We've got a customer who rents class sets to schools and holiday workshops, and they want a small tracked robot car with a spinning lidar. Students drive it from a phone, program it over USB, and read its state on the car itself. The sets come back knocked about, and the customer's own people mend them with hand tools, so tracks, motors and lidar must come off and go back on. Plan on 2,000 a year.

It has to fit a storage tray 210 mm long, 200 mm wide and 125 mm deep, and weigh no more than 1.3 kg ready to run. It carries 0.5 kg of student add-ons, climbs a 15 degree ramp with that on board, turns on the spot on carpet, and still does 0.25 m/s on the level when the battery is nearly flat. It needs 8 mm under the belly for cables and mat edges. The lidar should see walls and chair legs all round, from 0.2 m to 7 m, five times a second, with nothing on the car in its way. Leave somewhere at the front to bolt on a camera or a floor sensor with M3 screws.

A charge should last two hours of lessons. Packs get swapped between classes by hand, no tools, in half a minute, and mustn't drop out if the car rolls over. Their charging rack gives 12.6 V through sockets for 5.5 x 2.1 mm plugs. It's all indoors and dry, up to 35 °C, but with kids on carpet the USB socket must take 8 kV contact discharge to IEC 61000-4-2. We're a small sheet-metal shop: no press tools for this, no more than two pieces that need a mould, and assembly is two people at a bench with hand tools.

---

**What the tracks have to do**

At the mass limit with its load, the car is 1.8 kg, or 17.7 N.
- Ramp: 17.7 × sin 15° = 4.6 N, so 2.3 N a side.
- Turning on the spot with a friction of 0.8, 114 mm of track on the floor and 137.6 mm between the tracks' centres: 0.8 × 17.7 × 114 / (4 × 137.6) = 2.9 N a side. This sets the motor.

**Getting two motors into 200 mm**

1. *One motor at each end.* A 12 V gearmotor with its encoder is 62 mm long. Two on one axle need 124 mm between the walls. With 51.3 mm from each wall's inside to the outer edge of its track, the car would be 227 mm wide. So the left track is driven at the front and the right one at the rear. Each motor has the full 75 mm between the walls, and the car is 177.6 mm wide.

2. *Gearing.* A 9.5 mm link pitch on 14 teeth gives 133 mm a turn and a pitch radius of 21.35 mm. Turning needs 2.9 N × 21.35 mm = 0.062 N m; the 45:1 motor is rated at 0.09 N m. It runs at 200 rpm unloaded, or 0.44 m/s.

3. *Dropping a motor out.* The motor's boss sits in a 7.4 mm slot that opens at the wall's lower edge. With the track and sprocket off, two screws free the motor downward and the wall stays on.

**Tracks and wheels without press tools or moulds**

4. *Bought track.* Acetal links on steel pins come as an open length of 38 links, closed by a joining pin. Pushing that pin out opens the loop for repair.

5. *Wheels from flat discs.* A moulded sprocket would use up one of our two moulds. Instead, each wheel is two laser-cut 2 mm discs on 17 mm brass spacers. The links' guide horns run between the discs with 0.6 mm a side.

6. *Sprocket screws on a 10.5 × 12 mm rectangle.* On a square, a disc could go on a quarter turn out. That is 3½ tooth pitches, so its teeth would stand between those of the other disc.

7. *Sprocket on the motor shaft.* A turned hub stops on the shaft's end, which lines the sprocket up with the idler. At stall the track pulls 0.4 N m / 21.35 mm = 18.7 N, 27.3 mm beyond the start of the shaft's flat. There the section modulus is about 5.2 mm³: 18.7 × 27.3 / 5.2 = 98 MPa.

8. *Idler on a sliding bolt.* An M4 cup square bolt slides in a 16 × 4.3 mm slot. Its square neck can't turn, so one spanner outside sets the track. It moves about 4.6 mm outward and takes up 9.2 mm of loop, or 0.24 mm of wear at each pin. The bearings' inner rings are clamped through sleeves. The wheel floats 0.3 mm between the bearing flanges, so the nut never loads the balls.

**A chassis that is only folded sheet**

9. *Deck and two walls in 2 mm 5052-H32.* This alloy takes a 2 mm inside radius. Each wall has three tabs folded under the deck, held by M3 screws with lock nuts, since clinched studs and nuts would need a press. The front pair is countersunk: the pack stands 1.2 mm above the deck, and a pan head is 2.4 mm high. Three ties of brass posts hold the walls apart. The walls end 10 mm above the floor.

10. *Folded nose.* The deck's front turns down at 45° and has slots and holes for M3 screws, for the camera or floor sensor.

**Battery under the lidar**

11. *Pack on the deck.* Between the two gearboxes there is 89 mm; the pack is 91 mm long. A belly pack would also mean turning the car over at each swap. On the deck it slides in from the right.

12. *Three 18650 cells in series* match the 12.6 V rack. They hold 2.55 Ah. Two motors at rated torque draw 2 × 1.2 × 0.09 / 0.4 = 0.54 A. With about 0.3 A for lidar and electronics, that is 3 hours.

13. *Magnets and a rim.* Four magnets hold the pack to a steel plate. A 1.1 mm rim under the pack drops into the plate's window and stops it from sliding. Lift one end and it draws out.

14. *Lidar on 30 mm posts.* The plate and pack stand 24.2 mm high and the lidar's socket hangs 3.4 mm below its feet: 27.6 mm, so 25 mm posts are too short. The beam runs 103 mm above the floor, 24 mm over the controller's highest module. The lidar is bought complete.

**Electronics and leads**

15. *One 85 × 56 mm controller* stands on 12 mm posts at the rear, with a plug-in display and Bluetooth module. A suppressor array protects the USB data lines at the socket. The main switch cuts both drives even with USB plugged in.

16. *Two alike motor leads* leave the board's rear edge, curl under it, and drop through a rubber-lined window to the motors. No lead crosses a track or the beam.

**Making**
- Deck, walls, wheel discs: laser-cut, folded where needed, tumbled, anodised. Holes close to the deck's bend are drilled after folding, and the two screw holes under the pack are countersunk; idler bores are reamed for the bearings.
- Hubs and sleeves: turned 6061-T6.
- Battery plate: DC01 steel, cut, ends ground to ramps, zinc plated.
- Battery tray and lid: ABS V0, the two moulds. A battery maker builds the pack in them, spot-welds the cells and welds the lid on by ultrasound.
- Cell pad: foam, cut with a knife along a template.
- Controller: four-layer FR4.
- Bought: gearmotors, tracks, flanged bearings, posts, cells, protection board, lidar, modules, fasteners.

**Assembly**
1. Fit battery plate, grommet and posts to the deck; screw on the walls with their lock nuts, then the ties.
2. Fit idler axles and idlers. The bolts go in from inside, so this comes before the motors.
3. Lift the motors in from below, plug in the encoders, and fit the sprockets.
4. Wrap and pin the tracks, draw the idlers out until the slack is just gone, and tighten.
5. Fit controller, modules and leads, then the lidar. Its three screws have a dry nylon patch, since thread locker cracks ABS.
6. Slide in the pack, which comes finished from the battery maker, and plug it in.

**Check against the brief**
- Size: met. About 189 mm long over the motor leads, 177.6 mm wide, 110.3 mm high, for a tray of 210 × 200 × 125 mm.
- Mass: 1.05 kg estimated; to be weighed.
- Payload 0.5 kg: met for strength, but room is short. At the hole farthest from a tab screw, a 20 mm strip of deck sees 4.9 × 41 / 13.3 = 15 MPa and yields at about 160 MPa. The pack, its way in from the right and the controller fill most of the deck, and the outermost holes have the tracks 2.4 mm beneath. Larger add-ons need a bracket from the holes between pack and controller, which isn't drawn yet; the buyer has to tell us their size.
- 15° ramp: motors give 8.4 N against 4.6 N at the mass limit with its load. The grip of hard acetal treads is to be tested, but the ramp takes a friction of tan 15° = 0.27 and acetal on a smooth one gives about 0.2 to 0.3, so they need rubber pads.
- Turning on carpet: 4.2 N a side against 2.9 N; to be tested.
- 0.25 m/s on a low pack: at 9 V, less about 1 V of losses, 133 rpm gives 0.29 m/s before rolling drag; to be tested.
- Belly clearance: met, 10 mm against 8 mm.
- Lidar: met by its rating, 0.15 to 8 m at 6 scans a second, with a clear view. That doesn't cover chair legs at 7 m: the gap between two readings there must be less than a leg's width, and the maker has to give their angle. It can't see objects lower than its beam.
- Front mounting: met, by two 18.5 × 3.4 mm slots and further M3 holes in the nose.
- Phone, USB and read-out: met in hardware, by the Bluetooth module, USB socket and display; for iPhones the module must have Bluetooth LE.
- Two hours: 3 hours by the sum above; to be tested.
- Pack swap and hold in a roll-over: to be tested.
- Charging rack: met, 12.6 V and a 5.5 × 2.1 mm plug, if its polarity and current suit the pack, which is to be asked.
- 8 kV discharge: to be tested.
- 35 °C: to be tested with both motors stalled.
- Repair by hand tools: met, but changing an idler bolt means taking out the motor opposite.
- Shop limits: two moulds, met. No press tools, met: the foam pad is cut with a knife along a template, which takes longer than a steel-rule die. Assembly by hand tools, met at our bench, where the walls go on with screws and lock nuts. The pack needs a spot welder and an ultrasonic welder, so a battery maker builds and welds it in our tray and lid, at a price still to be asked.
- 2,000 a year: not shown; the hours per car have to be worked out.

The weakest point in rough use is the overhung motor shaft. At 300 MPa it takes 300 × 5.2 / 27.3 = 57 N on one sprocket, which a fall can exceed. This stays open: the sprocket needs an outer bearing, or the motor a thicker shaft. The lidar is the highest part and takes the blow if the car lands upside down. A guard's posts would stand in its beam, so a drop height must be agreed with the buyer. The motor leads reach 5.5 mm behind the deck and need a bumper.

design.py (build123d, millimetres) builds the pieces and their assembly, and ends with product, the parts list, where each made piece names the folder of its shop programs. Its other words: bodies: what moves as one, the first standing still; joins: how the copies of a body hold; joints: a tree, each at 0 in the pose drawn; couples: gears, screws, belts and cables; rolls: how it runs on the floor; cables: drawn only; order: each copy with the way it comes from, and how far; show: about six seconds of the product at work; along: threaded on before the wire is fixed; carries: the load of its use; yearly: how many are made in a year; spec: the ratings, loads, sizes and flows of such a product; drives: what moves each axis; tools: tool points with their payload. Part 1 of 2:

FILE: design.py
"""Tracked teaching robot with a spinning lidar. The nose points to -Y; +X is the robot's left side."""

import math

from build123d import *


LENGTH, WIDTH, DECK_TOP = 183.33, 177.55, 51.3
SIDES = (1, -1)  # left, right
DRAFT, ROOT_R = 1, 0.5  # of the mouldings
M3, M3_CLEAR, M3_CLOSE, M2, M2_CLEAR = 3, 3.4, 3.2, 2, 2.2
POST_FLATS, POST_THREAD = 4.7, 6  # brass hexagon posts

# Sheet of deck, walls and wheel discs
SHEET, BEND_R, BEND_K = 2, 2, 0.38

# Deck; places on the nose are (x, distance down the slope)
DECK_W, DECK_CORNER = 121, 2
NOSE_Y, NOSE_ANGLE, NOSE_L = -78, 45, 31
NOSE_KINK, NOSE_TIP_X, NOSE_NOTCH = (51.5, 22), 35, (12.75, 25.5)
NOSE_SLOT_X, NOSE_SLOT_L, NOSE_SLOT_W, BEND_SLOT_W = 25, 18.5, 3.4, 4.4
NOSE_SLOT_AT, NOSE_EYE_AT, NOSE_EYE_L, NOSE_HOLE = 8.5, 20, 5, (6, 15.5)
DECK_UNDER = DECK_TOP - SHEET
DECK_REAR = NOSE_Y - NOSE_L * math.cos(math.radians(NOSE_ANGLE)) + LENGTH
DECK_HOLES = [(43.5, -67.5), (51.5, -55), (51.5, -33), (43, -17.5), (43, 19), (53, 28.5), (53, 78), (19, 25)]
WIDE_HOLE_AT, WIDE_HOLE = (43, -8.5), 4.4
SPARE_HOLES = [(8, -63.5), (13.5, -57), (13.5, -49), (13.5, -24), (45, -39)]  # under the battery
DECK_SLOT_X, DECK_SLOT_YS, DECK_SLOT_L = 43, (36.5, 64.5), 21
FRONT_HOLE = (22, -72.5)
LEAD_WINDOW, LEAD_WINDOW_Y, LINER_WALL, LINER_LIP = (36, 10), 41, 1.5, 1  # for the motor leads, with a rubber liner

# Side walls; places are (y, z)
WALL_IN, WALL_FRONT, WALL_REAR, WALL_BOTTOM, WALL_TOP, WALL_CORNER = 37.5, -78, 78, 10, 42, 4
WALL_OUT = WALL_IN + SHEET
TABS, TAB_TIP_X = [(-70, -54), (6, 20), (50, 70)], 17  # folded under the deck
TAB_SCREW_X, TAB_SCREW_YS, TAB_SCREW_L = 22, (12, 60, -62), 10  # the last pair is countersunk, under the battery
SINK_D, FLUSH_HEAD_D = 6.3, 5.5  # M3 countersunk head, to its sharp edge and as made
TIES = [(-72.5, 28), (-72.5, 14), (72.5, 14)]
TIE_POSTS = (25, 40, 10)
AXLE_SLOT = (16, 4.3)  # tensions the track, and keeps the axle's square neck from turning

# Track; a link runs along Y from pin to pin, with its tread toward +Z
PITCH, TEETH, RUN_LINKS = 9.5, 14, 12
TRACK_W, HINGE_W, KNUCKLE_R, PLATE_T, TREAD, RIB = 40, 33, 1.8, 1.8, 2.1, 1
FREE_KNUCKLE_W, KNUCKLE_GAP, PIN_D, PIN_PLAY, PIN_HEAD = 4.2, 0.2, 1.5, 0.2, (2.4, 0.6)
TOOTH_X, TOOTH_WINDOW = 9.5, (2.6, 3.4)
PIN_PULL = 0.09  # the track is taut, so each pin lies at the end of its play
HORN_X, HORN_W, HORN_FOOT, HORN_H = 7, 1.8, 4, 3.5
HORN_LEAD = (1.1, 2.2)  # bevel that leads a horn in between the discs
JOINING_LINK = RUN_LINKS // 2 - 1  # its pin goes in last, and is pushed out to open the loop
WING_L, WING_T = 6.6, 1.2
TOOTH_ANGLE = 360 / TEETH
PITCH_R = PITCH / 2 / math.sin(math.pi / TEETH)
AXLE_Y, AXLE_Z = RUN_LINKS * PITCH / 2, PITCH_R + TREAD
TRACK_X = (WIDTH - TRACK_W) / 2
# The left track is driven at the front and the right one at the rear, so that each motor has the whole width between the walls
DRIVE_Y = {side: -side * AXLE_Y for side in SIDES}
IDLER_Y = {side: side * AXLE_Y for side in SIDES}

# Wheels
WHEEL_D, TOOTH_TIP_R, TOOTH_FOOT_W, TOOTH_TIP_W = 39, 22.5, 3.2, 1.5
SPACER_L = 2 * TOOTH_X - SHEET
INNER_DISC_X, OUTER_DISC_X = TRACK_X - SPACER_L / 2 - SHEET, TRACK_X + SPACER_L / 2
SPROCKET_BOLT_GRID = (10.5, 12)  # not square, so the discs bolt together only with their teeth in line
SPROCKET_TURN = {1: TOOTH_ANGLE, -1: 180}
IDLER_BOLT_R, IDLER_BOLTS, IDLER_WINDOW_R, IDLER_WINDOW, IDLER_TURN = 9, 3, 12.3, (5.5, 10.5), 83
HUB_D, HUB_NOSE, FLANGE_D, FLANGE_T, PILOT_D, PILOT_L = 12.8, (10, 2.5), 22, 4.5, 8, 1.8  # the nose runs between the motor's screws
SET_SCREW_AT, SET_SCREW_L, FLAT_ANGLE, LEAD_IN = 6, 5, -90, 0.3
AXLE_D, AXLE_L, AXLE_HEAD, AXLE_NECK_L, SHIM = 4, 50, (9, 2.2), 1.8, (6, 0.5)  # cup square bolt
BEARING_D, BEARING_W, BEARING_FLANGE, INNER_RING_D = 9, 4, (10.3, 1), 5.6  # F684ZZ
# The bearings slip by hand into H7 seats. Their inner rings are clamped a little further apart than the discs,
# so the wheel floats between the two flanges and the nut never loads the balls.
BEARING_FLOAT = 0.3
SLEEVE_D, SLEEVE_NOSE, SLEEVE_BORE = 10, (6, 1.5), 4.1
INNER_BEARING_X, OUTER_BEARING_X = INNER_DISC_X - BEARING_FLANGE[1], OUTER_DISC_X + SHEET + BEARING_FLANGE[1] + BEARING_FLOAT
AXLE_SLEEVE_L = INNER_BEARING_X - WALL_OUT
BEARING_SLEEVE_L = OUTER_BEARING_X - INNER_BEARING_X - 2 * BEARING_W

# Gearmotor 25GA-370 with its encoder; the face has two M3 at 17, a 7 mm boss and a 4 mm shaft with a flat
GEARBOX, MOTOR_CAN, MOTOR_L = (25, 21), (24.4, 31), 62
MOTOR_BOSS, MOTOR_SCREWS, MOTOR_THREAD = (7, 2.5), 17, 4
SHAFT_D, SHAFT_L, SHAFT_FLAT, SHAFT_CHAMFER = 4, 14.5, 3.5, 0.5
ENCODER_BOARD, ENCODER_AT, ENCODER_TONGUE, ENCODER_MAGNET = (24, 1.2), 53.5, (18, 16), (14, 3.5)
# The hub is pushed on until the floor of its bore meets the shaft's end, which puts the sprocket in line with the idler
HUB_X = WALL_IN + MOTOR_BOSS[1] + 0.5
HUB_L, HUB_BORE_L = INNER_DISC_X - HUB_X, WALL_IN + SHAFT_L - HUB_X
HUB_DRILL, REAMER_SHORT = 3.9, 0.4

# Battery pack
PACK_AT, PACK_L, PACK_W, PACK_H, PACK_CORNER, PACK_EDGE = (-4.5, -38), 91, 61, 23, 3.5, 1.2
PACK_WALL, PACK_FLOOR, LIP_H, LIP_INSET = 2, 1.8, 1.5, 1
SEAM = PACK_H / 2
RIDGE_W, RIDGE_H, RIDGE_SLOPE, WELD_T = 0.5, 0.35, 30, 0.1  # energy director on the lip, and the layer that it melts to
CELL_D, CELL_L, CELL_PITCH, CRADLE_X, CRADLE_H, CRADLE_T = 18.4, 65, 19, 20, 4, 1.2  # 18650 cells, with room for the largest (18.6) and the paper
CELL_PLAY, CELL_BUTTON = 0.15, (6.6, 1.2)
PAPER_T, PAPER_RING, PAPER_L, PAPER_ANGLE = 0.3, (17.5, 9), 62, 60  # fish paper round each positive button and between the cans
CELL_Z = PACK_FLOOR + 2 * CELL_PLAY + CELL_D / 2  # the cells are bedded in glue in their cradles
MAGNET, MAGNET_GRID, MAGNET_ROOF = (10, 4), (77, CELL_PITCH), 1.2
PLATE, PLATE_WINDOW = (90, 40, 1.2), (62, 26)  # what the magnets hold on to
RAMP_ANGLE, RAMP_LAND = 20, 0.15  # the pack slides up the plate's bevelled end
# A rim under the pack drops into the plate's window and locates it; lifted by that much at one end, the pack draws out
RIM_H, RIM_T, RIM_PLAY, RIM_CORNER, RIM_LEAD = 1.1, 1.2, 0.3, 8, (0.3, 25)
STRIP_W, STRIP_T, PAD, PAD_CORNER = 8, 0.2, (50, 46, 1), 3  # the lid squeezes the pad by 30%
GUARD_AT, GUARD = (-38.5, -4), (1.2, 40, 15)  # protection board
GROMMET_NECK, GROMMET_D, PACK_LEAD = 5, 7.5, 3

# Lidar LD14, a bought unit whose inside isn't drawn; heights are from the top of its posts
LIDAR_Y, LIDAR_POST_L, LIDAR_L, LIDAR_W, LIDAR_H = -38.5, 30, 96.3, 59.8, 38.8
EARS, EAR_D, EAR_H, EAR_FLOOR, EAR_BORE = [(0, -35), (18, 39.5), (-18, 39.5)], 8.6, 8, 2.5, 6
SHELL = 1.5
BASE_R, BASE_UNDER, BASE_TOP = 29, 3.5, 11.3
TAIL_R, NECK_ANGLE, NECK_L, NECK_STEP = 12.3, 20, 26, 6.5
TAIL_Y = LIDAR_L + EARS[0][1] - EAR_D / 2 - TAIL_R
SKIRT_R, SKIRT_H, SKIRT_END = 24.5, 2.7, 14
SPINDLE_D, SPINDLE_Z, SPINDLE_PLAY, SPIN_MOTOR_D = 26, 6, 0.06, 24.4
BELT_COVER_T, BELT_COVER_R, BELT_COVER_START, BELT_COVER_SEAM, PULLEY_MARK = 1.3, 28.6, 21, 0.15, 10
CUP_AT, CUP_BORE = (12.5, 31.5), 4.8
BASE_BOARD_R, BASE_BOARD_T, BASE_BOARD_Z, BASE_BOARD_TONGUE = 22.5, 1.2, 1.5, (22, 28)
BASE_BOARD_SCREWS, BOSS_D, BASE_SOCKET_AT = [(0, -19.4), (16.8, 9.7), (-16.8, 9.7)], 4.6, (-20, -3)
LIDAR_SCREW_HEAD = (2.2, 4.2, 1)  # of the unit's own screws: thread, across, high

# Lidar head; it looks along its own +X
HEAD_TURN, HEAD_UNDER, HEAD_TOP, HEAD_EDGE = -25, 11.9, 29, 1.2
HEAD_SCREW_R, HEAD_SCREW_Z, HEAD_BORE = 24.3, 22, 5
OPTIC_Y, OPTIC_Z, LASER_WINDOW, LENS_WINDOW = 16.5, 22, (10, 7), (12, 8.5)
WINDOW_FLOOR, OPTIC_FRONT, LASER_D, LENS_D = 15, 18, 6, 7.5
CAP_D, CAP_T, CAP_NOTCH = 12.4, 0.5, 3.4
SPIN_MOTOR_L = LIDAR_H - HEAD_TOP + BASE_UNDER

# Controller, with its holes on the Raspberry Pi pattern; places are from the middle of the board
BOARD, BOARD_T, BOARD_CORNER, BOARD_POST_L, BOARD_HOLE = (85, 56), 1.6, 3, 12, 3.2
BOARD_AT = (3.5, DECK_REAR - BOARD[1] / 2)
BOARD_HOLES = [(x, y) for x in (-39, 19) for y in (-24.5, 24.5)]
TERMINAL_AT, MAIN_SWITCH_AT, MODE_SWITCH_AT, BUTTONS_AT = (38, 17), (37.9, 3.5), (40, -22.3), [(38.3, -7.3), (38.3, -13)]
MAIN_SWITCH, MAIN_KNOB, MODE_SWITCH, MODE_KNOB, BUTTON = (7, 12.7, 6.8), (8.5, 4, 4), (3.7, 8.6, 6), (2.4, 5.6, 2.4), (4.6, 3.6, 2)
TRIMMER_AT, USB_AT, COIL_AT = (-38.5, 15.5), (30.5, -24.5), (19.7, 14.8)
CAPACITORS_AT, POLYMER_AT = [(19.5, -10), (28, 15)], (9.5, 9)
HEADER_PITCH, HEADER_H, HEADER_SPACER, HEADER_PIN, PIN_ROW_INSET = 2.54, 8.5, 2.5, 0.64, 1.5
DISPLAY_AT, DISPLAY_PINS, DISPLAY, GLASS = (6, -23), 7, (27, 30.5, 1.2), (26, 19, 1.5)
DISPLAY_HOLE_GRID, DISPLAY_NOTCH, DISPLAY_POST_FLATS = (23, 26.5), (13, 2), 3.5
DISPLAY_POST_L = HEADER_H + HEADER_SPACER
DISPLAY_POST_AT = (DISPLAY_AT[0] - DISPLAY_HOLE_GRID[0] / 2, DISPLAY_AT[1] - PIN_ROW_INSET + (DISPLAY[1] + DISPLAY_HOLE_GRID[1]) / 2)
RADIO_AT, RADIO_PINS, RADIO, RADIO_SLEEVE = (-23.7, 18.7), 6, (37, 17, 1.2), (33, 2)
SPARE_HEADER_AT, DEBUG_AT, DEBUG_PINS = (-28, 18.7), (-13, -23.3), 5
MOTOR_SOCKETS_AT = {1: (6, 26), -1: (-12.5, 26)}
LIDAR_SOCKET_AT, JACK_AT, JACK, JACK_Z = (-28, -27), (-42.5, -10), (14, 9, 11), 6.5
JACK_SLOTS = [(13.7, 0, 90), (7.7, 0, 90), (10.7, -4.7, 0)]  # for its legs, from its mouth, with their angle
DC_PLUG = (5.5, 2.1, 9.5)  # 5.5 x 2.1 barrel plug
PLUG_ELBOW = (6.5, 13)  # how far its outlet lies from the socket

# Wire-to-board connectors: ways, pitch, height, depth
XH6, PH6, PH4, ZH4 = (6, 2.5, 6, 7), (6, 2, 4.8, 6), (4, 2, 4.8, 6), (4, 1.5, 3.7, 5)
SOCKET_WALL, PLUG_OUT, PLUG_GRIP = 0.7, 2, 0.04

UP = (Align.CENTER, Align.CENTER, Align.MIN)
DOWN = (Align.CENTER, Align.CENTER, Align.MAX)


def polar(radius, angle):
    return radius * math.cos(math.radians(angle)), radius * math.sin(math.radians(angle))


def both_sides(points):
    return [(side * x, y) for x, y in points for side in SIDES]


def taper(height):
    """What a drafted wall loses over that height."""
    return height * math.tan(math.radians(DRAFT))


# ---------------------------------------------------------------- sheet metal


def bend_allowance(angle):
    return math.radians(abs(angle)) * (BEND_R + BEND_K * SHEET)


NOSE_SETBACK = (BEND_R + SHEET) * math.tan(math.radians(NOSE_ANGLE / 2))
NOSE_BEND = NOSE_Y + NOSE_SETBACK
TAB_BEND = DECK_UNDER - SHEET - BEND_R
BOARD_POSTS = [(BOARD_AT[0] + x, BOARD_AT[1] + y) for x, y in BOARD_HOLES]
LIDAR_POSTS = [(x, LIDAR_Y + y) for x, y in EARS]
DRILLED_HOLES = [(LIDAR_POSTS[0], M3_CLEAR), *((at, M3) for at in both_sides([FRONT_HOLE]))]
NUT_HOLES = both_sides([(TAB_SCREW_X, y) for y in TAB_SCREW_YS])
PAN_HOLES, FLUSH_HOLES = NUT_HOLES[:-2], NUT_HOLES[-2:]


def beyond(blank, y, way):
    """What lies of a blank on one side of a line along X."""
    with BuildSketch() as kept:
        add(blank)
        with Locations((0, y + way * LENGTH)):
            Rectangle(2 * LENGTH, 2 * LENGTH, mode=Mode.INTERSECT)
    return kept.sketch


def folded(blank, start, angle, way):
    """A blank with what lies past y = start (toward way) folded up by angle."""
    allowance = bend_allowance(angle)
    axis = Axis((0, start, SHEET + BEND_R if angle > 0 else -BEND_R), (way if angle > 0 else -way, 0, 0))
    flange = beyond(blank, start + way * allowance, way).moved(Pos(0, -way * allowance))
    with BuildPart() as sheet:
        extrude(beyond(blank, start, -way), SHEET, dir=(0, 0, 1))
        revolve(sheet.faces().filter_by(Plane.XZ).filter_by_position(Axis.Y, start - 0.01, start + 0.01), axis, abs(angle))
        add(extrude(flange, SHEET, dir=(0, 0, 1), mode=Mode.PRIVATE).rotate(axis, abs(angle)))
    return sheet.part


def on_nose(x, down):
    """Where a place on the nose lies in the flat blank."""
    return x, NOSE_BEND - bend_allowance(NOSE_ANGLE) - (down - NOSE_SETBACK)


def deck_blank():
    half = [(DECK_W / 2, DECK_REAR), on_nose(DECK_W / 2, NOSE_SETBACK), on_nose(*NOSE_KINK), on_nose(NOSE_TIP_X, NOSE_L), on_nose(NOSE_NOTCH[0], NOSE_L), on_nose(*NOSE_NOTCH)]
    with BuildSketch() as blank:
        Polygon(*half[::-1], *[(-x, y) for x, y in half], align=None)
        fillet([v for v in blank.vertices() if abs(v.Y - half[1][1]) > 1 and abs(v.Y - half[5][1]) > 1], DECK_CORNER)
        with Locations(both_sides([(NOSE_SLOT_X, NOSE_BEND - bend_allowance(NOSE_ANGLE) / 2)])):
            RectangleRounded(NOSE_SLOT_L, BEND_SLOT_W, 1, mode=Mode.SUBTRACT)
        with Locations(both_sides([on_nose(NOSE_SLOT_X, NOSE_SLOT_AT)])):
            SlotOverall(NOSE_SLOT_L, NOSE_SLOT_W, mode=Mode.SUBTRACT)
        with Locations(both_sides([on_nose(NOSE_SLOT_X, NOSE_EYE_AT)])):
            SlotOverall(NOSE_EYE_L, NOSE_SLOT_W, mode=Mode.SUBTRACT)
        with Locations(both_sides([(DECK_SLOT_X, y) for y in DECK_SLOT_YS])):
            SlotOverall(DECK_SLOT_L, M3_CLEAR, rotation=90, mode=Mode.SUBTRACT)
        with Locations((0, LEAD_WINDOW_Y)):
            SlotOverall(*LEAD_WINDOW, mode=Mode.SUBTRACT)
        with Locations(both_sides([on_nose(*NOSE_HOLE), *DECK_HOLES, *SPARE_HOLES]) + NUT_HOLES + BOARD_POSTS + LIDAR_POSTS[1:]):
            Circle(M3_CLEAR / 2, mode=Mode.SUBTRACT)
        with Locations(both_sides([WIDE_HOLE_AT])):
            Circle(WIDE_HOLE / 2, mode=Mode.SUBTRACT)
    return blank.sketch


def make_deck():
    with BuildPart() as deck:
        add(folded(deck_blank(), NOSE_BEND, -NOSE_ANGLE, -1))
        for at, d in DRILLED_HOLES:  # drilled after the bend, since they are close to it
            with Locations(at):
                Cylinder(d / 2, SHEET, align=UP, mode=Mode.SUBTRACT)
        with Locations([(*at, SHEET) for at in FLUSH_HOLES]):
            Cone(M3 / 2, SINK_D / 2, (SINK_D - M3) / 2, align=DOWN, mode=Mode.SUBTRACT)
    return deck.part


def on_tab(x):
    """How high in the wall's blank a place on a tab lies."""
    return TAB_BEND + bend_allowance(90) + WALL_IN - BEND_R - x


def wall_blank(side):
    with BuildSketch() as blank:
        with Locations(((WALL_FRONT + WALL_REAR) / 2, (WALL_BOTTOM + WALL_TOP) / 2)):
            Rectangle(WALL_REAR - WALL_FRONT, WALL_TOP - WALL_BOTTOM)
        for front, rear in TABS:
            with Locations((front, WALL_TOP)):
                Rectangle(rear - front, on_tab(TAB_TIP_X) - WALL_TOP, align=Align.MIN)
        fillet(blank.vertices().group_by(Axis.Y)[0], WALL_CORNER)
        fillet(blank.vertices().group_by(Axis.Y)[-1], DECK_CORNER)
        fillet(blank.vertices().filter_by_position(Axis.Y, WALL_TOP - 0.1, WALL_TOP + 0.1), 0.9)
        with Locations((DRIVE_Y[side], 0)):  # the motor's boss comes up this slot, so the wall stays on when a motor is changed
            SlotCenterToCenter(2 * AXLE_Z, MOTOR_BOSS[0] + 0.4, rotation=90, mode=Mode.SUBTRACT)
        fillet([v for v in blank.vertices().group_by(Axis.Y)[0] if abs(v.X - DRIVE_Y[side]) < MOTOR_BOSS[0]], 1)
        with Locations((DRIVE_Y[side], AXLE_Z)):
            with GridLocations(MOTOR_SCREWS, 0, 2, 1):
                Circle(M3_CLEAR / 2, mode=Mode.SUBTRACT)
        with Locations((IDLER_Y[side], AXLE_Z)):
            SlotOverall(*AXLE_SLOT, mode=Mode.SUBTRACT)
        with Locations(*TIES, *((y, on_tab(TAB_SCREW_X)) for y in TAB_SCREW_YS)):
            Circle(M3_CLEAR / 2, mode=Mode.SUBTRACT)
    return blank.sketch


def make_right_wall():
    with BuildPart() as wall:
        add(folded(wall_blank(-1), TAB_BEND, 90, 1))
    return wall.part


def make_left_wall():
    with BuildPart() as wall:
        mirror(folded(wall_blank(1), TAB_BEND, 90, 1), Plane.YZ)
    return wall.part


# ---------------------------------------------------------------- wheels and track


def sprocket_blank(pilot):
    foot = WHEEL_D / 2 - 0.2
    with BuildSketch() as blank:
        Circle(WHEEL_D / 2)
        with PolarLocations(0, TEETH):
            Polygon((foot, -TOOTH_FOOT_W / 2), (TOOTH_TIP_R, -TOOTH_TIP_W / 2), (TOOTH_TIP_R, TOOTH_TIP_W / 2), (foot, TOOTH_FOOT_W / 2), align=None)
        fillet(blank.vertices(), 0.6)
        with GridLocations(*SPROCKET_BOLT_GRID, 2, 2):
            Circle(M3_CLOSE / 2, mode=Mode.SUBTRACT)
        if pilot:
            Circle(PILOT_D / 2 + 0.1, mode=Mode.SUBTRACT)
    return blank.sketch


def make_inner_sprocket():
    with BuildPart() as disc:
        extrude(sprocket_blank(pilot=True), SHEET)
    return disc.part


def make_outer_sprocket():
    with BuildPart() as disc:
        extrude(sprocket_blank(pilot=False), SHEET)
    return disc.part


def idler_blank(bore):
    with BuildSketch() as blank:
        Circle(WHEEL_D / 2)
        Circle(bore / 2, mode=Mode.SUBTRACT)
        with PolarLocations(IDLER_BOLT_R, IDLER_BOLTS):
            Circle(M3_CLOSE / 2, mode=Mode.SUBTRACT)
        with PolarLocations(IDLER_WINDOW_R, IDLER_BOLTS, start_angle=180 / IDLER_BOLTS):
            add(idler_window(), mode=Mode.SUBTRACT)
    return blank.sketch


def idler_window():
    """An oval between two arcs, with round ends."""
    across, along = IDLER_WINDOW
    tip = along / 2 + 1.2
    with BuildSketch() as window:
        with BuildLine():
            ThreePointArc((0, -tip), (across / 2, 0), (0, tip))
            ThreePointArc((0, tip), (-across / 2, 0), (0, -tip))
        make_face()
        fillet(window.vertices(), 1.5)
    return window.sketch


def make_idler_disc():
    """Its bearing enters from the top, by a lead-in."""
    with BuildPart() as disc:
        extrude(idler_blank(BEARING_D), SHEET)
        chamfer(disc.edges().filter_by(GeomType.CIRCLE).filter_by(lambda edge: math.isclose(edge.radius, BEARING_D / 2)).sort_by(Axis.Z)[-1], LEAD_IN)
    return disc.part


def make_drive_hub():
    with BuildPart() as hub:
        Cylinder(HUB_NOSE[0] / 2, HUB_NOSE[1], align=UP)
        with Locations((0, 0, HUB_L)):
            Cylinder(HUB_D / 2, HUB_L - HUB_NOSE[1], align=DOWN)
            Cylinder(FLANGE_D / 2, FLANGE_T, align=DOWN)
            Cylinder(PILOT_D / 2, PILOT_L, align=UP)
        Cylinder(HUB_DRILL / 2, HUB_BORE_L, align=UP, mode=Mode.SUBTRACT)
        Cylinder(SHAFT_D / 2, HUB_BORE_L - REAMER_SHORT, align=UP, mode=Mode.SUBTRACT)
        rims = hub.edges().filter_by(GeomType.CIRCLE)
        chamfer(rims.group_by(Axis.Z)[0] + rims.group_by(Axis.Z)[-1] + rims.group_by(SortBy.RADIUS)[-1], LEAD_IN)
        with Locations((0, 0, HUB_L)), GridLocations(*SPROCKET_BOLT_GRID, 2, 2):
            Cylinder(M3 / 2, FLANGE_T, align=DOWN, mode=Mode.SUBTRACT)
        with Locations(Plane((0, 0, SET_SCREW_AT), z_dir=(*polar(1, FLAT_ANGLE), 0))):
            Cylinder(M3 / 2, HUB_D, align=UP, mode=Mode.SUBTRACT)
    return hub.part


def make_axle_sleeve():
    """Stands the idler off the wall; its nose touches the inner ring only."""
    with BuildPart() as sleeve:
        Cylinder(SLEEVE_D / 2, AXLE_SLEEVE_L - SLEEVE_NOSE[1], align=UP)
        chamfer(sleeve.edges().filter_by(GeomType.CIRCLE), LEAD_IN)
        Cylinder(SLEEVE_NOSE[0] / 2, AXLE_SLEEVE_L, align=UP)
        Hole(SLEEVE_BORE / 2)
    return sleeve.part


def make_bearing_sleeve():
    with BuildPart() as sleeve:
        Cylinder(SLEEVE_NOSE[0] / 2, BEARING_SLEEVE_L, align=UP)
        chamfer(sleeve.edges().filter_by(GeomType.CIRCLE), LEAD_IN / 2)
        Hole(SLEEVE_BORE / 2)
    return sleeve.part


def track_link(pinned=True):
    """One link with the pin that is tight in its four trailing knuckles, or with the hole for the joining pin."""
    clear = KNUCKLE_R + 0.25
    plate_l = PITCH - 2 * clear
    free = [(x, FREE_KNUCKLE_W) for x in (-TOOTH_X, 0, TOOTH_X)]
    start = TOOTH_X + FREE_KNUCKLE_W / 2 + KNUCKLE_GAP
    tight = both_sides([(TOOTH_X / 2, TOOTH_X - FREE_KNUCKLE_W - 2 * KNUCKLE_GAP), ((start + HINGE_W / 2) / 2, HINGE_W / 2 - start)])
    with BuildPart() as link:
        with Locations((0, PITCH / 2)):
            Box(HINGE_W, plate_l, PLATE_T)
        for knuckles, y, arm_y in ((free, 0, clear / 2), (tight, PITCH, PITCH - clear / 2)):
            for x, wide in knuckles:
                with Locations((x, y)):
                    Cylinder(KNUCKLE_R, wide, rotation=(0, 90, 0))
                with Locations((x, arm_y)):
                    Box(wide, clear, PLATE_T)
        with BuildSketch():  # tread: a bar across, and ribs toward the free knuckles
            with Locations((0, PITCH - clear - RIB / 2)):
                Rectangle(HINGE_W, RIB)
            with Locations(both_sides([(x, PITCH / 2) for x in (FREE_KNUCKLE_W / 2, TOOTH_X - FREE_KNUCKLE_W / 2, TOOTH_X + FREE_KNUCKLE_W / 2, (HINGE_W - RIB) / 2)])):
                Rectangle(RIB, plate_l)
        extrude(amount=TREAD)
        with Locations(both_sides([((TRACK_W + HINGE_W) / 4, PITCH / 2)])), Locations((0, 0, -PLATE_T / 2)):
            Box((TRACK_W - HINGE_W) / 2, WING_L, WING_T, align=UP)
        with BuildSketch(*[Plane((side * HORN_X, PITCH / 2, -PLATE_T / 2), (0, 1, 0), (-1, 0, 0)) for side in SIDES]):
            Trapezoid(HORN_FOOT, HORN_H, 72, align=(Align.CENTER, Align.MIN))
        extrude(amount=HORN_W / 2, both=True)
        flank, tip = HORN_X + HORN_W / 2, -PLATE_T / 2 - HORN_H
        with BuildSketch(Plane.XZ):  # the horns' bevels
            Polygon((flank, tip), (flank, tip + HORN_LEAD[1]), (flank - HORN_LEAD[0], tip), align=None)
            mirror(about=Plane.YZ)
        extrude(amount=PITCH, both=True, mode=Mode.SUBTRACT)
        with Locations(both_sides([(TOOTH_X, PITCH / 2)])):
            Box(*TOOTH_WINDOW, PLATE_T, mode=Mode.SUBTRACT)
        with Locations((0, PIN_PULL)):
            Cylinder((PIN_D + PIN_PLAY) / 2, HINGE_W, rotation=(0, 90, 0), mode=Mode.SUBTRACT)
        with Locations((0, PITCH)):
            if pinned:
                Cylinder(PIN_D / 2, HINGE_W, rotation=(0, 90, 0))
                with GridLocations(HINGE_W + PIN_HEAD[1], 0, 2, 1):
                    Cylinder(PIN_HEAD[0] / 2, PIN_HEAD[1], rotation=(0, 90, 0))
            else:
                Cylinder((PIN_D - PLUG_GRIP) / 2, HINGE_W, rotation=(0, 90, 0), mode=Mode.SUBTRACT)
    return link.part


def make_joining_pin():
    with BuildPart() as pin:
        Cylinder(PIN_HEAD[0] / 2, PIN_HEAD[1], align=UP)
        Cylinder(PIN_D / 2, HINGE_W, align=DOWN)
        chamfer(pin.edges().sort_by(Axis.Z)[0], LEAD_IN)
    return pin.part


def make_track():
    """A loop of links round two wheels, about the middle between them."""
    pins = [(k * PITCH - AXLE_Y, PITCH_R) for k in range(RUN_LINKS)]
    pins += [(AXLE_Y + y, z) for y, z in (polar(PITCH_R, 90 - k * TOOTH_ANGLE) for k in range(TEETH // 2))]
    pins += [(-y, -z) for y, z in pins]
    links = [track_link()] * len(pins)
    links[JOINING_LINK] = track_link(pinned=False)
    return Compound([Pos(0, *a) * Rot(math.degrees(math.atan2(b[1] - a[1], b[0] - a[0])), 0, 0) * link for link, a, b in zip(links, pins, pins[1:] + pins[:1])])


def make_gearmotor():
    """Gearbox, motor and encoder behind the face at z = 0; the encoder's socket opens toward +X."""
    with BuildPart() as motor:
        Cylinder(GEARBOX[0] / 2, GEARBOX[1], align=DOWN)
        chamfer(motor.edges().filter_by(GeomType.CIRCLE), LEAD_IN)
        Cylinder(MOTOR_CAN[0] / 2, GEARBOX[1] + MOTOR_CAN[1], align=DOWN)
        Cylinder(MOTOR_BOSS[0] / 2, MOTOR_L, align=DOWN)
        with BuildSketch(Plane.XY.offset(-ENCODER_AT)):
            Circle(ENCODER_BOARD[0] / 2)
            Rectangle(*ENCODER_TONGUE, align=(Align.MIN, Align.CENTER))
        extrude(amount=-ENCODER_BOARD[1])
        with Locations((0, 0, -MOTOR_L)):
            Cylinder(ENCODER_MAGNET[0] / 2, ENCODER_MAGNET[1], align=UP)
        Cylinder(MOTOR_BOSS[0] / 2, MOTOR_BOSS[1], align=UP)
        with Locations(ENCODER_MOUTH):
            add(socket(*PH6))
        with Locations((0, 0, MOTOR_BOSS[1])):
            Cylinder(SHAFT_D / 2 + 0.01, 10, align=DOWN, mode=Mode.SUBTRACT)
        with GridLocations(MOTOR_SCREWS, 0, 2, 1):
            Cylinder(M3 / 2, MOTOR_THREAD, align=DOWN, mode=Mode.SUBTRACT)
    return motor.part


def make_gearmotor_shaft():
    with BuildPart() as shaft:
        with Locations((0, 0, SHAFT_L)):
            Cylinder(SHAFT_D / 2 - 0.015, SHAFT_L + 7, align=DOWN)
        chamfer(shaft.edges().sort_by(Axis.Z)[-1], SHAFT_CHAMFER)
        with Locations((SHAFT_FLAT - SHAFT_D / 2, 0, MOTOR_BOSS[1] + 1.5)):
            Box(SHAFT_D, SHAFT_D, SHAFT_L, align=(Align.MIN, Align.CENTER, Align.MIN), mode=Mode.SUBTRACT)
    return shaft.part


# ---------------------------------------------------------------- battery pack


def pack_outline(inset=0, z=SEAM):
    with BuildSketch(Plane.XY.offset(z)) as outline:
        RectangleRounded(PACK_L - 2 * inset, PACK_W - 2 * inset, PACK_CORNER - inset)
    return outline.sketch


OUTLET = Plane((GUARD_AT[0], PACK_W / 2, SEAM), (1, 0, 0), (0, 1, 0))
MAGNET_TOP = MAGNET[1] + MAGNET_ROOF


def rim_outline(inset=0):
    with BuildSketch() as outline:
        RectangleRounded(*(size - 2 * (RIM_PLAY + inset) for size in PLATE_WINDOW), RIM_CORNER - inset)
    return outline.sketch


def locating_rim():
    with BuildPart() as rim:
        extrude(rim_outline(), RIM_LEAD[0] - RIM_H, taper=DRAFT)
        extrude(rim.faces().sort_by(Axis.Z)[0], RIM_LEAD[0], taper=90 - RIM_LEAD[1])
        extrude(rim_outline(RIM_T), -RIM_H, taper=-DRAFT, mode=Mode.SUBTRACT)
    return rim.part


def energy_director():
    middle, z = (LIP_INSET + PACK_WALL) / 2, SEAM + LIP_H
    with BuildPart() as ridge:
        extrude(pack_outline(middle - RIDGE_W / 2, z), RIDGE_H, taper=RIDGE_SLOPE)
        extrude(pack_outline(middle + RIDGE_W / 2, z), RIDGE_H, taper=-RIDGE_SLOPE, mode=Mode.SUBTRACT)
    return ridge.part


def make_battery_tray(welded=True):
    """As moulded, its lip carries the energy director; the ultrasonic weld melts this into a layer under the lid."""
    lip = LIP_H + WELD_T if welded else LIP_H
    with BuildPart() as tray:
        extrude(pack_outline(), -SEAM, taper=DRAFT)
        fillet(tray.edges().group_by(Axis.Z)[0], PACK_EDGE)
        add(locating_rim())
        extrude(pack_outline(LIP_INSET + 0.05), lip)
        extrude(pack_outline(PACK_WALL), lip, mode=Mode.SUBTRACT)
        extrude(pack_outline(PACK_WALL), PACK_FLOOR - SEAM, taper=DRAFT, mode=Mode.SUBTRACT)
        fillet(tray.edges(Select.LAST).group_by(Axis.Z)[0], ROOT_R)
        if not welded:
            add(energy_director())
        with BuildSketch(Plane.XY.offset(PACK_FLOOR)):  # cradles for the cells
            with GridLocations(2 * CRADLE_X, 0, 2, 1):
                Rectangle(CRADLE_T, PACK_W - PACK_WALL)
        extrude(amount=CRADLE_H, taper=DRAFT)
        with Locations((0, 0, CELL_Z)), GridLocations(0, CELL_PITCH, 1, 3):
            Cylinder(CELL_D / 2 + CELL_PLAY, CELL_L, rotation=(0, 90, 0), mode=Mode.SUBTRACT)
        with Locations((0, 0, PACK_FLOOR)), GridLocations(*MAGNET_GRID, 2, 2):
            Cone(MAGNET[0] / 2 + MAGNET_ROOF + taper(MAGNET_TOP - PACK_FLOOR), MAGNET[0] / 2 + MAGNET_ROOF, MAGNET_TOP - PACK_FLOOR, align=UP)
        with GridLocations(*MAGNET_GRID, 2, 2):
            Cone(MAGNET[0] / 2 + 0.05 + taper(MAGNET[1]), MAGNET[0] / 2 + 0.05, MAGNET[1], align=UP, mode=Mode.SUBTRACT)
        with BuildSketch(Plane.XY.offset(PACK_FLOOR)):  # slotted posts for the protection board
            with Locations(GUARD_AT), GridLocations(0, GUARD[1], 1, 2):
                Rectangle(4, 3)
        extrude(amount=MAGNET_TOP - PACK_FLOOR + 3, taper=DRAFT)
        with Locations((*GUARD_AT, MAGNET_TOP)):
            Box(GUARD[0] + 0.2, GUARD[1] + 0.2, GUARD[2], align=UP, mode=Mode.SUBTRACT)
        with Locations(OUTLET):
            Cylinder(GROMMET_NECK / 2, 3 * PACK_WALL, mode=Mode.SUBTRACT)
        with Locations(OUTLET.origin):
            Box(GROMMET_NECK, 3 * PACK_WALL, LIP_H + RIDGE_H, align=UP, mode=Mode.SUBTRACT)
    return tray.part


def make_battery_lid():
    with BuildPart() as lid:
        extrude(pack_outline(), PACK_H - SEAM, taper=DRAFT)
        fillet(lid.edges().group_by(Axis.Z)[-1], PACK_EDGE)
        extrude(pack_outline(PACK_WALL), PACK_H - SEAM - PACK_FLOOR, taper=DRAFT, mode=Mode.SUBTRACT)
        extrude(pack_outline(LIP_INSET), LIP_H + WELD_T, mode=Mode.SUBTRACT)
        with Locations(OUTLET):
            Cylinder(GROMMET_NECK / 2, 3 * PACK_WALL, mode=Mode.SUBTRACT)
    return lid.part


def plate_blank():
    with BuildSketch() as blank:
        RectangleRounded(*PLATE[:2], 4)
        RectangleRounded(*PLATE_WINDOW, 4, mode=Mode.SUBTRACT)
    return blank.sketch


def make_battery_plate():
    with BuildPart() as plate:
        extrude(plate_blank(), PLATE[2])
        end, ramp = PLATE[0] / 2, (PLATE[2] - RAMP_LAND) / math.tan(math.radians(RAMP_ANGLE))
        with BuildSketch(Plane.XZ):
            Polygon((end, RAMP_LAND), (end, PLATE[2]), (end - ramp, PLATE[2]), align=None)
            mirror(about=Plane.YZ)
        extrude(amount=PLATE[1], both=True, mode=Mode.SUBTRACT)
    return plate.part


def make_cell_pad():
    with BuildPart() as pad:
        with BuildSketch():
            RectangleRounded(*PAD[:2], PAD_CORNER)
        extrude(amount=PAD[2])
    return pad.part


def make_cell():
    with BuildPart() as cell:
        Cylinder(CELL_D / 2, CELL_L - CELL_BUTTON[1], align=UP)
        chamfer(cell.edges().filter_by(GeomType.CIRCLE), 0.4)
        Cylinder(CELL_BUTTON[0] / 2, CELL_L, align=UP)
    return cell.part


def make_cell_separator():
    """A strip of fish paper as it sticks to a can, on the side toward +Y."""
    with BuildPart() as paper:
        with BuildSketch(Plane.XZ.rotated((0, 0, 90 - PAPER_ANGLE / 2))):
            with Locations((CELL_D / 2, (CELL_L - PAPER_L) / 2)):
                Rectangle(PAPER_T, PAPER_L, align=Align.MIN)
        revolve(revolution_arc=PAPER_ANGLE)
    return paper.part


def make_nickel_strip(length):
    with BuildPart() as strip:
        Box(STRIP_T, length, STRIP_W)
    return strip.part


def make_protection_board():
    with BuildPart() as board:
        Box(*GUARD, align=UP)
        with Locations([(-GUARD[0] / 2, y, GUARD[2] / 2) for y in (-12, -5, 2, 9)]):
            Box(1.5, 5, 6, align=(Align.MAX, Align.CENTER, Align.CENTER))
    return board.part


def make_grommet():
    """Strain relief moulded on the pack's lead; its groove takes the wall, whose outside is z = 0."""
    with BuildPart() as grommet:
        Cone(GROMMET_D / 2, GROMMET_NECK / 2, 4, align=UP)
        Cylinder(GROMMET_NECK / 2, PACK_WALL + 0.2, align=DOWN)
        with Locations((0, 0, -PACK_WALL - 0.2)):
            Cylinder(GROMMET_D / 2, 1.5, align=DOWN)
        Hole(PACK_LEAD / 2)
    return grommet.part


# ---------------------------------------------------------------- lidar


def lidar_outline(z, inset=0):
    """The drum under the head, and the tail that carries the motor."""
    start = polar(BASE_R, NECK_ANGLE)
    run = polar(NECK_L, 90 + NECK_ANGLE)
    knee = (start[0] + run[0], start[1] + run[1])
    side = [start, knee, (TAIL_R, knee[1] + NECK_STEP), (TAIL_R, TAIL_Y)]
    with BuildSketch(Plane.XY.offset(z)) as outline:
        with BuildLine():
            Polyline(side)
            ThreePointArc(side[-1], (0, TAIL_Y + TAIL_R), (-TAIL_R, TAIL_Y))
            Polyline([(-x, y) for x, y in side[::-1]])
            ThreePointArc((-start[0], start[1]), (0, -BASE_R), start)
        make_face()
        fillet(outline.vertices().filter_by_position(Axis.Y, knee[1] - 1, TAIL_Y - 1), 4)
        if inset:
            offset(amount=-inset)
    return outline.sketch


def make_lidar_base():
    with BuildPart() as base:
        extrude(lidar_outline(BASE_UNDER), BASE_TOP - BASE_UNDER, taper=DRAFT)
        with BuildSketch(Plane.XY.offset(BASE_UNDER)):  # ears; the front one stands on a neck
            with Locations(EARS):
                Circle(EAR_D / 2)
            with Locations(EARS[0]):
                Rectangle(EAR_D, EAR_D, align=(Align.CENTER, Align.MIN))
        extrude(amount=EAR_H - BASE_UNDER, taper=DRAFT)
        with BuildSketch(Plane.XY.offset(BASE_UNDER)):
            with Locations(EARS):
                Circle(EAR_D / 2)
        extrude(amount=-BASE_UNDER, taper=DRAFT)
        extrude(lidar_outline(BASE_TOP, SHELL), -BELT_COVER_T, mode=Mode.SUBTRACT)
        with Locations([(x, y, EAR_FLOOR) for x, y in EARS]):
            Cone(EAR_BORE / 2, EAR_BORE / 2 + taper(EAR_H - EAR_FLOOR), EAR_H - EAR_FLOOR, align=UP, mode=Mode.SUBTRACT)
            Cylinder(M3_CLEAR / 2, EAR_FLOOR, align=DOWN, mode=Mode.SUBTRACT)
        with BuildSketch(Plane.XY.offset(BASE_UNDER)):  # skirt round the board, open to the rear and at the socket
            Circle(SKIRT_R)
            Circle(SKIRT_R - 1.2, mode=Mode.SUBTRACT)
            with Locations((0, SKIRT_END + SKIRT_R / 2)):
                Rectangle(2 * SKIRT_R, SKIRT_R, mode=Mode.SUBTRACT)
            with Locations(BASE_SOCKET_AT):
                Rectangle(12, 10, mode=Mode.SUBTRACT)
        extrude(amount=-SKIRT_H)
        with Locations([(x, y, BASE_BOARD_Z) for x, y in BASE_BOARD_SCREWS]):
            Cylinder(BOSS_D / 2, BASE_UNDER - BASE_BOARD_Z, align=UP)
        with Locations((0, 0, SPINDLE_Z)):
            Cylinder(SPINDLE_D / 2, BASE_TOP, align=UP, mode=Mode.SUBTRACT)
    return base.part


def screw_head(d, across, high):
    """A pan head with a cross recess, on z = 0."""
    with BuildPart() as head:
        Cylinder(across / 2, high, align=UP)
        fillet(head.edges().sort_by(Axis.Z)[-1], high / 2)
        with BuildSketch(Plane.XY.offset(high)):
            Rectangle(d, d / 4)
            Rectangle(d / 4, d)
        extrude(amount=-high / 2, mode=Mode.SUBTRACT)
    return head.part


def make_belt_cover():
    with BuildPart() as cover:
        extrude(lidar_outline(BASE_TOP, SHELL + BELT_COVER_SEAM), -BELT_COVER_T)
        Cylinder(BELT_COVER_R, BASE_TOP, align=UP, mode=Mode.SUBTRACT)
        split(bisect_by=Plane.XZ.offset(-BELT_COVER_START), keep=Keep.BOTTOM)
        with Locations([(x, y, BASE_TOP - LIDAR_SCREW_HEAD[2]) for x, y in both_sides([CUP_AT])]):
            Cylinder(CUP_BORE / 2, BELT_COVER_T, align=UP, mode=Mode.SUBTRACT)
            add(screw_head(*LIDAR_SCREW_HEAD))
        with Locations((0, TAIL_Y, BASE_TOP)):
            Cylinder(PULLEY_MARK / 2, 0.2, align=DOWN, mode=Mode.SUBTRACT)
    return cover.part


def make_head_cover():
    """The turning head, with the laser and the lens behind its two windows."""
    radius, height = LIDAR_W / 2, HEAD_TOP - HEAD_UNDER
    with BuildPart() as head:
        with Locations((0, 0, HEAD_UNDER)):
            Cone(radius, radius - taper(height), height, align=UP)
            fillet(head.edges().sort_by(Axis.Z)[-1], HEAD_EDGE)
            Cylinder((SPINDLE_D - SPINDLE_PLAY) / 2, HEAD_UNDER - SPINDLE_Z, align=DOWN)
        with Locations((0, 0, HEAD_SCREW_Z)), PolarLocations(HEAD_SCREW_R, 2):
            Cylinder(HEAD_BORE / 2, height, align=UP, mode=Mode.SUBTRACT)
            add(screw_head(*LIDAR_SCREW_HEAD))
        with BuildSketch(Plane.YZ.offset(WINDOW_FLOOR)):
            with Locations((-OPTIC_Y, OPTIC_Z)):
                SlotOverall(*LASER_WINDOW)
            with Locations((OPTIC_Y, OPTIC_Z)):
                RectangleRounded(*LENS_WINDOW, 2.5)
        extrude(amount=radius, mode=Mode.SUBTRACT)
        for y, across in ((-OPTIC_Y, LASER_D), (OPTIC_Y, LENS_D)):
            with Locations(Plane((OPTIC_FRONT, y, OPTIC_Z), z_dir=(1, 0, 0))):
                Cylinder(across / 2, OPTIC_FRONT - WINDOW_FLOOR, align=DOWN)
                Cone(across / 4, across / 3, 1, align=DOWN, mode=Mode.SUBTRACT)
        with BuildSketch(Plane.XY.offset(HEAD_TOP)):  # seat of the cap, with two notches to lift it
            Circle(CAP_D / 2 + 0.1)
            with PolarLocations(CAP_D / 2, 2):
                Circle(CAP_NOTCH / 2)
        extrude(amount=-CAP_T, mode=Mode.SUBTRACT)
    return head.part


def make_head_cap():
    with BuildPart() as cap:
        Cylinder(CAP_D / 2, CAP_T, align=UP)
    return cap.part


def make_spin_motor():
    with BuildPart() as motor:
        Cylinder(SPIN_MOTOR_D / 2, SPIN_MOTOR_L, align=DOWN)
        fillet(motor.edges().filter_by(GeomType.CIRCLE), 0.6)
    return motor.part


def make_base_board():
    with BuildPart() as board:
        with BuildSketch() as outline:
            Circle(BASE_BOARD_R)
            Rectangle(*BASE_BOARD_TONGUE, align=(Align.CENTER, Align.MIN))
            fillet(outline.vertices().filter_by_position(Axis.Y, 1, LIDAR_W), 1.5)
        extrude(amount=BASE_BOARD_T)
        with Locations([(x, y, BASE_BOARD_T) for x, y in BASE_BOARD_SCREWS]):
            add(screw_head(*LIDAR_SCREW_HEAD))
    return board.part


# ---------------------------------------------------------------- controller


def controller_outline():
    with BuildSketch() as outline:
        RectangleRounded(*BOARD, BOARD_CORNER)
    return outline.sketch


def make_controller():
    with BuildPart() as board:
        extrude(controller_outline(), BOARD_T)
        with Locations(BOARD_HOLES):
            Hole(BOARD_HOLE / 2)
        with Locations(DISPLAY_POST_AT):
            Hole(M2_CLEAR / 2)
        with BuildSketch():
            with Locations(JACK_AT), Locations([Pos(x, y) * Rot(0, 0, angle) for x, y, angle in JACK_SLOTS]):
                SlotOverall(3, 1)
        extrude(amount=BOARD_T, mode=Mode.SUBTRACT)
    return board.part


# ---------------------------------------------------------------- bought electrical parts


def plug(ways, pitch, height, depth, grip=PLUG_GRIP):
    """A keyed plug as it sits in its socket, whose mouth is at y = 0."""
    with BuildPart() as body:
        with Locations((0, PLUG_OUT, height / 2)):
            Box((ways + 1) * pitch - 2 * SOCKET_WALL + grip, depth - 1.2 + PLUG_OUT, height - 2 * SOCKET_WALL + grip, align=(Align.CENTER, Align.MAX, Align.CENTER))
        with Locations((0, PLUG_OUT, height)), GridLocations((ways - 1) * pitch, 0, 2, 1):
            Box(0.8, depth / 2 + PLUG_OUT, SOCKET_WALL, align=(Align.CENTER, Align.MAX, Align.MAX))
    return body.part


def socket(ways, pitch, height, depth):
    """A side-entry socket that stands on z = 0 and opens toward +Y; pin 1 lies toward +X."""
    with BuildPart() as body:
        Box((ways + 1) * pitch, depth, height, align=(Align.CENTER, Align.MAX, Align.MIN))
        add(plug(ways, pitch, height, depth, grip=0), mode=Mode.SUBTRACT)
    return body.part


ENCODER_MOUTH = Plane((ENCODER_TONGUE[0], 0, -ENCODER_AT - ENCODER_BOARD[1]), (0, 1, 0), (0, 0, -1)).location


def make_terminal():
    """Two screw terminals at 5 mm; the wires enter from +X."""
    with BuildPart() as block:
        Box(7.6, 10.2, 10, align=UP)
        chamfer(block.edges().filter_by(Axis.Y).group_by(Axis.Z)[-1], 3, 1.2, reference=None)
        with Locations((0, 0, 10)), GridLocations(0, 5, 1, 2):
            Cylinder(1.8, 2, align=DOWN, mode=Mode.SUBTRACT)
            Box(0.6, 3, 2.8, align=DOWN, mode=Mode.SUBTRACT)
        with Locations((3.8, 0, 1.2)), GridLocations(0, 5, 1, 2):
            Box(10, 3.4, 4.4, align=UP, mode=Mode.SUBTRACT)
    return block.part


def make_main_switch():
    with BuildPart() as switch:
        Box(*MAIN_SWITCH, align=UP)
        with Locations((MAIN_SWITCH[0] / 2, 0, MAIN_SWITCH[2] / 2)):
            Box(4, 2 * MAIN_KNOB[1], MAIN_KNOB[2], mode=Mode.SUBTRACT)
        with Locations((0, 0, MAIN_SWITCH[2])), GridLocations(0, MAIN_KNOB[1], 1, 2):  # detent holes in the frame
            Cylinder(0.9, 0.5, align=DOWN, mode=Mode.SUBTRACT)
    return switch.part


def make_mode_switch():
    with BuildPart() as switch:
        Box(*MODE_SWITCH, align=UP)
        with Locations((0, 0, MODE_SWITCH[2])):
            Box(MODE_KNOB[0], MODE_KNOB[1] + 2, 1, align=DOWN, mode=Mode.SUBTRACT)
    return switch.part


def make_knob(size):
    with BuildPart() as knob:
        Box(*size, align=UP)
        chamfer(knob.edges().filter_by(Axis.X).group_by(Axis.Z)[-1], LEAD_IN)
    return knob.part


def make_button():
    with BuildPart() as button:
        Box(*BUTTON, align=UP)
    return button.part


def make_button_cap():
    with BuildPart() as cap:
        Cylinder(1.6, 1.4, align=UP)
        fillet(cap.edges().sort_by(Axis.Z)[-1], 0.5)
    return cap.part


def make_trimmer():
    with BuildPart() as trimmer:
        Box(4.8, 7, 8.5, align=UP)
        with Locations((-2.4, 0, 5)):
            Cylinder(1.6, 1.2, rotation=(0, 90, 0), mode=Mode.SUBTRACT)
    return trimmer.part


def make_capacitor():
    with BuildPart() as capacitor:
        Cylinder(3.15, 7.7, align=UP)
        fillet(capacitor.edges().sort_by(Axis.Z)[-1], 0.5)
        Box(6.6, 6.6, 1, align=UP)
    return capacitor.part

def make_usb_socket():
    """USB Type-C receptacle, open toward -Y."""
    with BuildPart() as shell:
        with BuildSketch(Plane.XZ):
            with Locations((0, 1.6)):
                SlotOverall(8.9, 3.2)
        extrude(amount=3.65, both=True)
        with BuildSketch(Plane.XZ.offset(3.65)):
            with Locations((0, 1.6)):
                SlotOverall(8.34, 2.56)
                Rectangle(6.7, 0.7, mode=Mode.SUBTRACT)
        extrude(amount=-6.2, mode=Mode.SUBTRACT)
    return shell.part


def make_header(pins):
    with BuildPart() as header:
        Box(pins * HEADER_PITCH, 2.5, HEADER_H, align=UP)
        with Locations((0, 0, HEADER_H)), GridLocations(HEADER_PITCH, 0, pins, 1):
            Box(HEADER_PIN - PLUG_GRIP, HEADER_PIN - PLUG_GRIP, 6.5, align=DOWN, mode=Mode.SUBTRACT)
    return header.part


def pinned_module(pins, size, corner):
    """A small board on a row of pins along X; it reaches toward +Y, and z = 0 is the top of its header."""
    with BuildPart() as module:
        with BuildSketch(Plane.XY.offset(HEADER_SPACER)):
            with Locations((0, size[1] / 2 - PIN_ROW_INSET)):
                RectangleRounded(*size[:2], corner)
        extrude(amount=size[2])
        Box(pins * HEADER_PITCH, 2.5, HEADER_SPACER, align=UP)
        with Locations((0, 0, HEADER_SPACER + size[2] + 1)), GridLocations(HEADER_PITCH, 0, pins, 1):
            Box(HEADER_PIN, HEADER_PIN, 10.5, align=DOWN)
    return module.part


def make_display():
    with BuildPart() as display:
        add(pinned_module(DISPLAY_PINS, DISPLAY, 1))
        with BuildSketch(Plane.XY.offset(HEADER_SPACER)):
            with Locations((0, DISPLAY[1] / 2 - PIN_ROW_INSET)):
                with GridLocations(*DISPLAY_HOLE_GRID, 2, 2):
                    Circle(M2_CLEAR / 2)
                with Locations((0, DISPLAY[1] / 2)):  # notch for the glass's ribbon
                    Rectangle(*DISPLAY_NOTCH, align=(Align.CENTER, Align.MAX))
        extrude(amount=DISPLAY[2], mode=Mode.SUBTRACT)
    return display.part


def make_radio():
    length, width, thick = RADIO
    with BuildPart() as radio:
        add(pinned_module(RADIO_PINS, (width, length, thick), 0.5))
        with BuildSketch(Plane.XY.offset(HEADER_SPACER + thick)):  # the sleeve bulges over the parts
            with Locations((0, length - PIN_ROW_INSET - RADIO_SLEEVE[0] / 2)):
                RectangleRounded(width, RADIO_SLEEVE[0], 3)
        extrude(amount=RADIO_SLEEVE[1], taper=30)
        fillet(radio.edges().group_by(Axis.Z)[-1], 1)
    return radio.part


def make_debug_header():
    with BuildPart() as header:
        Box(DEBUG_PINS * HEADER_PITCH, 2 * HEADER_PITCH, HEADER_SPACER, align=UP)
        with GridLocations(HEADER_PITCH, HEADER_PITCH, DEBUG_PINS, 2):
            Box(HEADER_PIN, HEADER_PIN, HEADER_H, align=UP)
    return header.part


def make_display_glass():
    with BuildPart() as glass:
        Box(*GLASS, align=UP)
    return glass.part


def make_power_jack():
    """Socket for a 5.5 x 2.1 plug, with its mouth at x = 0, open toward -X."""
    with BuildPart() as jack:
        Box(*JACK, align=(Align.MIN, Align.CENTER, Align.MIN))
        with BuildSketch(Plane.YZ):
            with Locations((0, JACK_Z)):
                Circle((DC_PLUG[0] - PLUG_GRIP) / 2)
                Circle(DC_PLUG[1] / 2, mode=Mode.SUBTRACT)
        extrude(amount=DC_PLUG[2], mode=Mode.SUBTRACT)
    return jack.part


def make_power_plug():
    with BuildPart() as body:
        with BuildSketch(Plane.YZ):
            Circle(DC_PLUG[0] / 2)
            Circle(DC_PLUG[1] / 2, mode=Mode.SUBTRACT)
        extrude(amount=DC_PLUG[2])
        with BuildSketch(Plane.YZ):
            Circle(4.5)
        extrude(amount=-11)
        with Locations(Plane.XZ.shift_origin((-PLUG_ELBOW[0], 0, 0))):
            Cone(3.8, 2.6, PLUG_ELBOW[1], align=UP)
    return body.part


# ---------------------------------------------------------------- standard parts


def make_ring(outside, bore, height):
    with BuildPart() as ring:
        Cylinder(outside / 2, height, align=UP)
        if bore:
            Hole(bore / 2)
    return ring.part


def make_flanged_ring():
    with BuildPart() as ring:
        Cylinder(BEARING_D / 2, BEARING_W, align=UP)
        Cylinder(BEARING_FLANGE[0] / 2, BEARING_FLANGE[1], align=UP)
        Hole(INNER_RING_D / 2 + 0.03)
        with Locations((0, 0, 0), (0, 0, BEARING_W)):
            Cylinder(BEARING_D / 2 - 0.7, 0.6, mode=Mode.SUBTRACT)  # the shields lie below the faces
    return ring.part


def make_pan_screw(d, length, head_d, head_h):
    with BuildPart() as screw:
        Cylinder(d / 2, length, align=DOWN)
        chamfer(screw.edges().sort_by(Axis.Z)[0], d / 8)
        add(screw_head(d, head_d, head_h))
    return screw.part


def make_axle_screw():
    """A cup square bolt: its neck slides in the wall's slot, so the nut alone clamps it."""
    with BuildPart() as screw:
        Cylinder(AXLE_HEAD[0] / 2, AXLE_HEAD[1], align=UP)
        fillet(screw.edges().sort_by(Axis.Z)[-1], AXLE_HEAD[1] - LEAD_IN)
        Box(AXLE_D, AXLE_D, AXLE_NECK_L, align=DOWN)
        Cylinder(AXLE_D / 2, AXLE_L, align=DOWN)
        chamfer(screw.edges().sort_by(Axis.Z)[0], 0.4)
    return screw.part


def make_set_screw():
    with BuildPart() as screw:
        Cylinder(M3 / 2, SET_SCREW_L, align=DOWN)
        chamfer(screw.edges().sort_by(Axis.Z)[0], 0.36)
        with BuildSketch():
            RegularPolygon(0.75, 6, major_radius=False)
        extrude(amount=-2, mode=Mode.SUBTRACT)
    return screw.part


def make_lock_nut(d, flats, height):
    with BuildPart() as nut:
        with BuildSketch():
            RegularPolygon(flats / 2, 6, major_radius=False)
        extrude(amount=0.8 * d)
        Cylinder(flats / 2 - 0.2, height, align=UP)
        fillet(nut.edges().sort_by(Axis.Z)[-1], 0.5)
        Hole(d / 2)
    return nut.part


def make_window_liner():
    """Oval grommet in the deck, whose underside is z = 0."""
    with BuildPart() as liner:
        for z, height, grown in ((-LINER_LIP, LINER_LIP, LINER_LIP), (0, SHEET, 0), (SHEET, LINER_LIP, LINER_LIP)):
            with BuildSketch(Plane.XY.offset(z)):
                SlotOverall(*(size + 2 * grown for size in LEAD_WINDOW))
                SlotOverall(*(size - 2 * LINER_WALL for size in LEAD_WINDOW), mode=Mode.SUBTRACT)
            extrude(amount=height)
    return liner.part


def make_flush_screw():
    """An M3 countersunk screw with the top of its head at z = 0."""
    rim = (SINK_D - FLUSH_HEAD_D) / 2
    with BuildPart() as screw:
        Cylinder(M3 / 2, TAB_SCREW_L, align=DOWN)
        chamfer(screw.edges().sort_by(Axis.Z)[0], M3 / 8)
        Cylinder(FLUSH_HEAD_D / 2, rim, align=DOWN)
        with Locations((0, 0, -rim)):
            Cone(M3 / 2, FLUSH_HEAD_D / 2, (FLUSH_HEAD_D - M3) / 2, align=DOWN)
        with BuildSketch():
            Rectangle(M3, M3 / 4)
            Rectangle(M3 / 4, M3)
        extrude(amount=-0.9, mode=Mode.SUBTRACT)
    return screw.part


def make_display_post():
    with BuildPart() as post:
        with BuildSketch():
            RegularPolygon(DISPLAY_POST_FLATS / 2, 6, major_radius=False)
            Circle(M2 / 2, mode=Mode.SUBTRACT)
        extrude(amount=DISPLAY_POST_L)
    return post.part


def post_holes(length, stud):
    """From and to of the M3 threads in a post."""
    deep = min(length - 2, POST_THREAD + 1)
    if stud:
        return [(length, length - deep)]
    return [(length, length - deep), (0, deep)] if length > 2 * deep else [(length, 0)]


def make_post(length, stud=False):
    """A brass hexagon post from z = 0 up, tapped M3, or with an M3 stud below."""
    with BuildPart() as post:
        with BuildSketch():
            RegularPolygon(POST_FLATS / 2, 6, major_radius=False)
        extrude(amount=length)
        if stud:
            Cylinder(M3 / 2, POST_THREAD, align=DOWN)
        for mouth, floor in post_holes(length, stud):
            with Locations((0, 0, (mouth + floor) / 2)):
                Cylinder(M3 / 2, abs(mouth - floor), mode=Mode.SUBTRACT)
    return post.part


# ---------------------------------------------------------------- places

FLIP = Rot(180, 0, 0)
PACK = Pos(*PACK_AT, DECK_TOP + PLATE[2])
LIDAR = Pos(0, LIDAR_Y, DECK_TOP + LIDAR_POST_L)
HEAD = LIDAR * Rot(0, 0, HEAD_TURN)
BASE_BOARD = LIDAR * Pos(0, 0, BASE_BOARD_Z) * Rot(0, 180, 0)  # its parts hang downward
SPIN_MOTOR = LIDAR * Pos(0, TAIL_Y, BASE_UNDER)
CONTROLLER = Pos(*BOARD_AT, DECK_TOP + BOARD_POST_L)
ON_BOARD = CONTROLLER * Pos(0, 0, BOARD_T)
DISPLAY_HEADER, RADIO_HEADER = ON_BOARD * Pos(*DISPLAY_AT), ON_BOARD * Pos(*RADIO_AT) * Rot(0, 0, -90)
MOTOR_SOCKETS = {side: ON_BOARD * Pos(*MOTOR_SOCKETS_AT[side]) for side in SIDES}
LIDAR_SOCKET = ON_BOARD * Pos(*LIDAR_SOCKET_AT) * Rot(0, 0, 180)
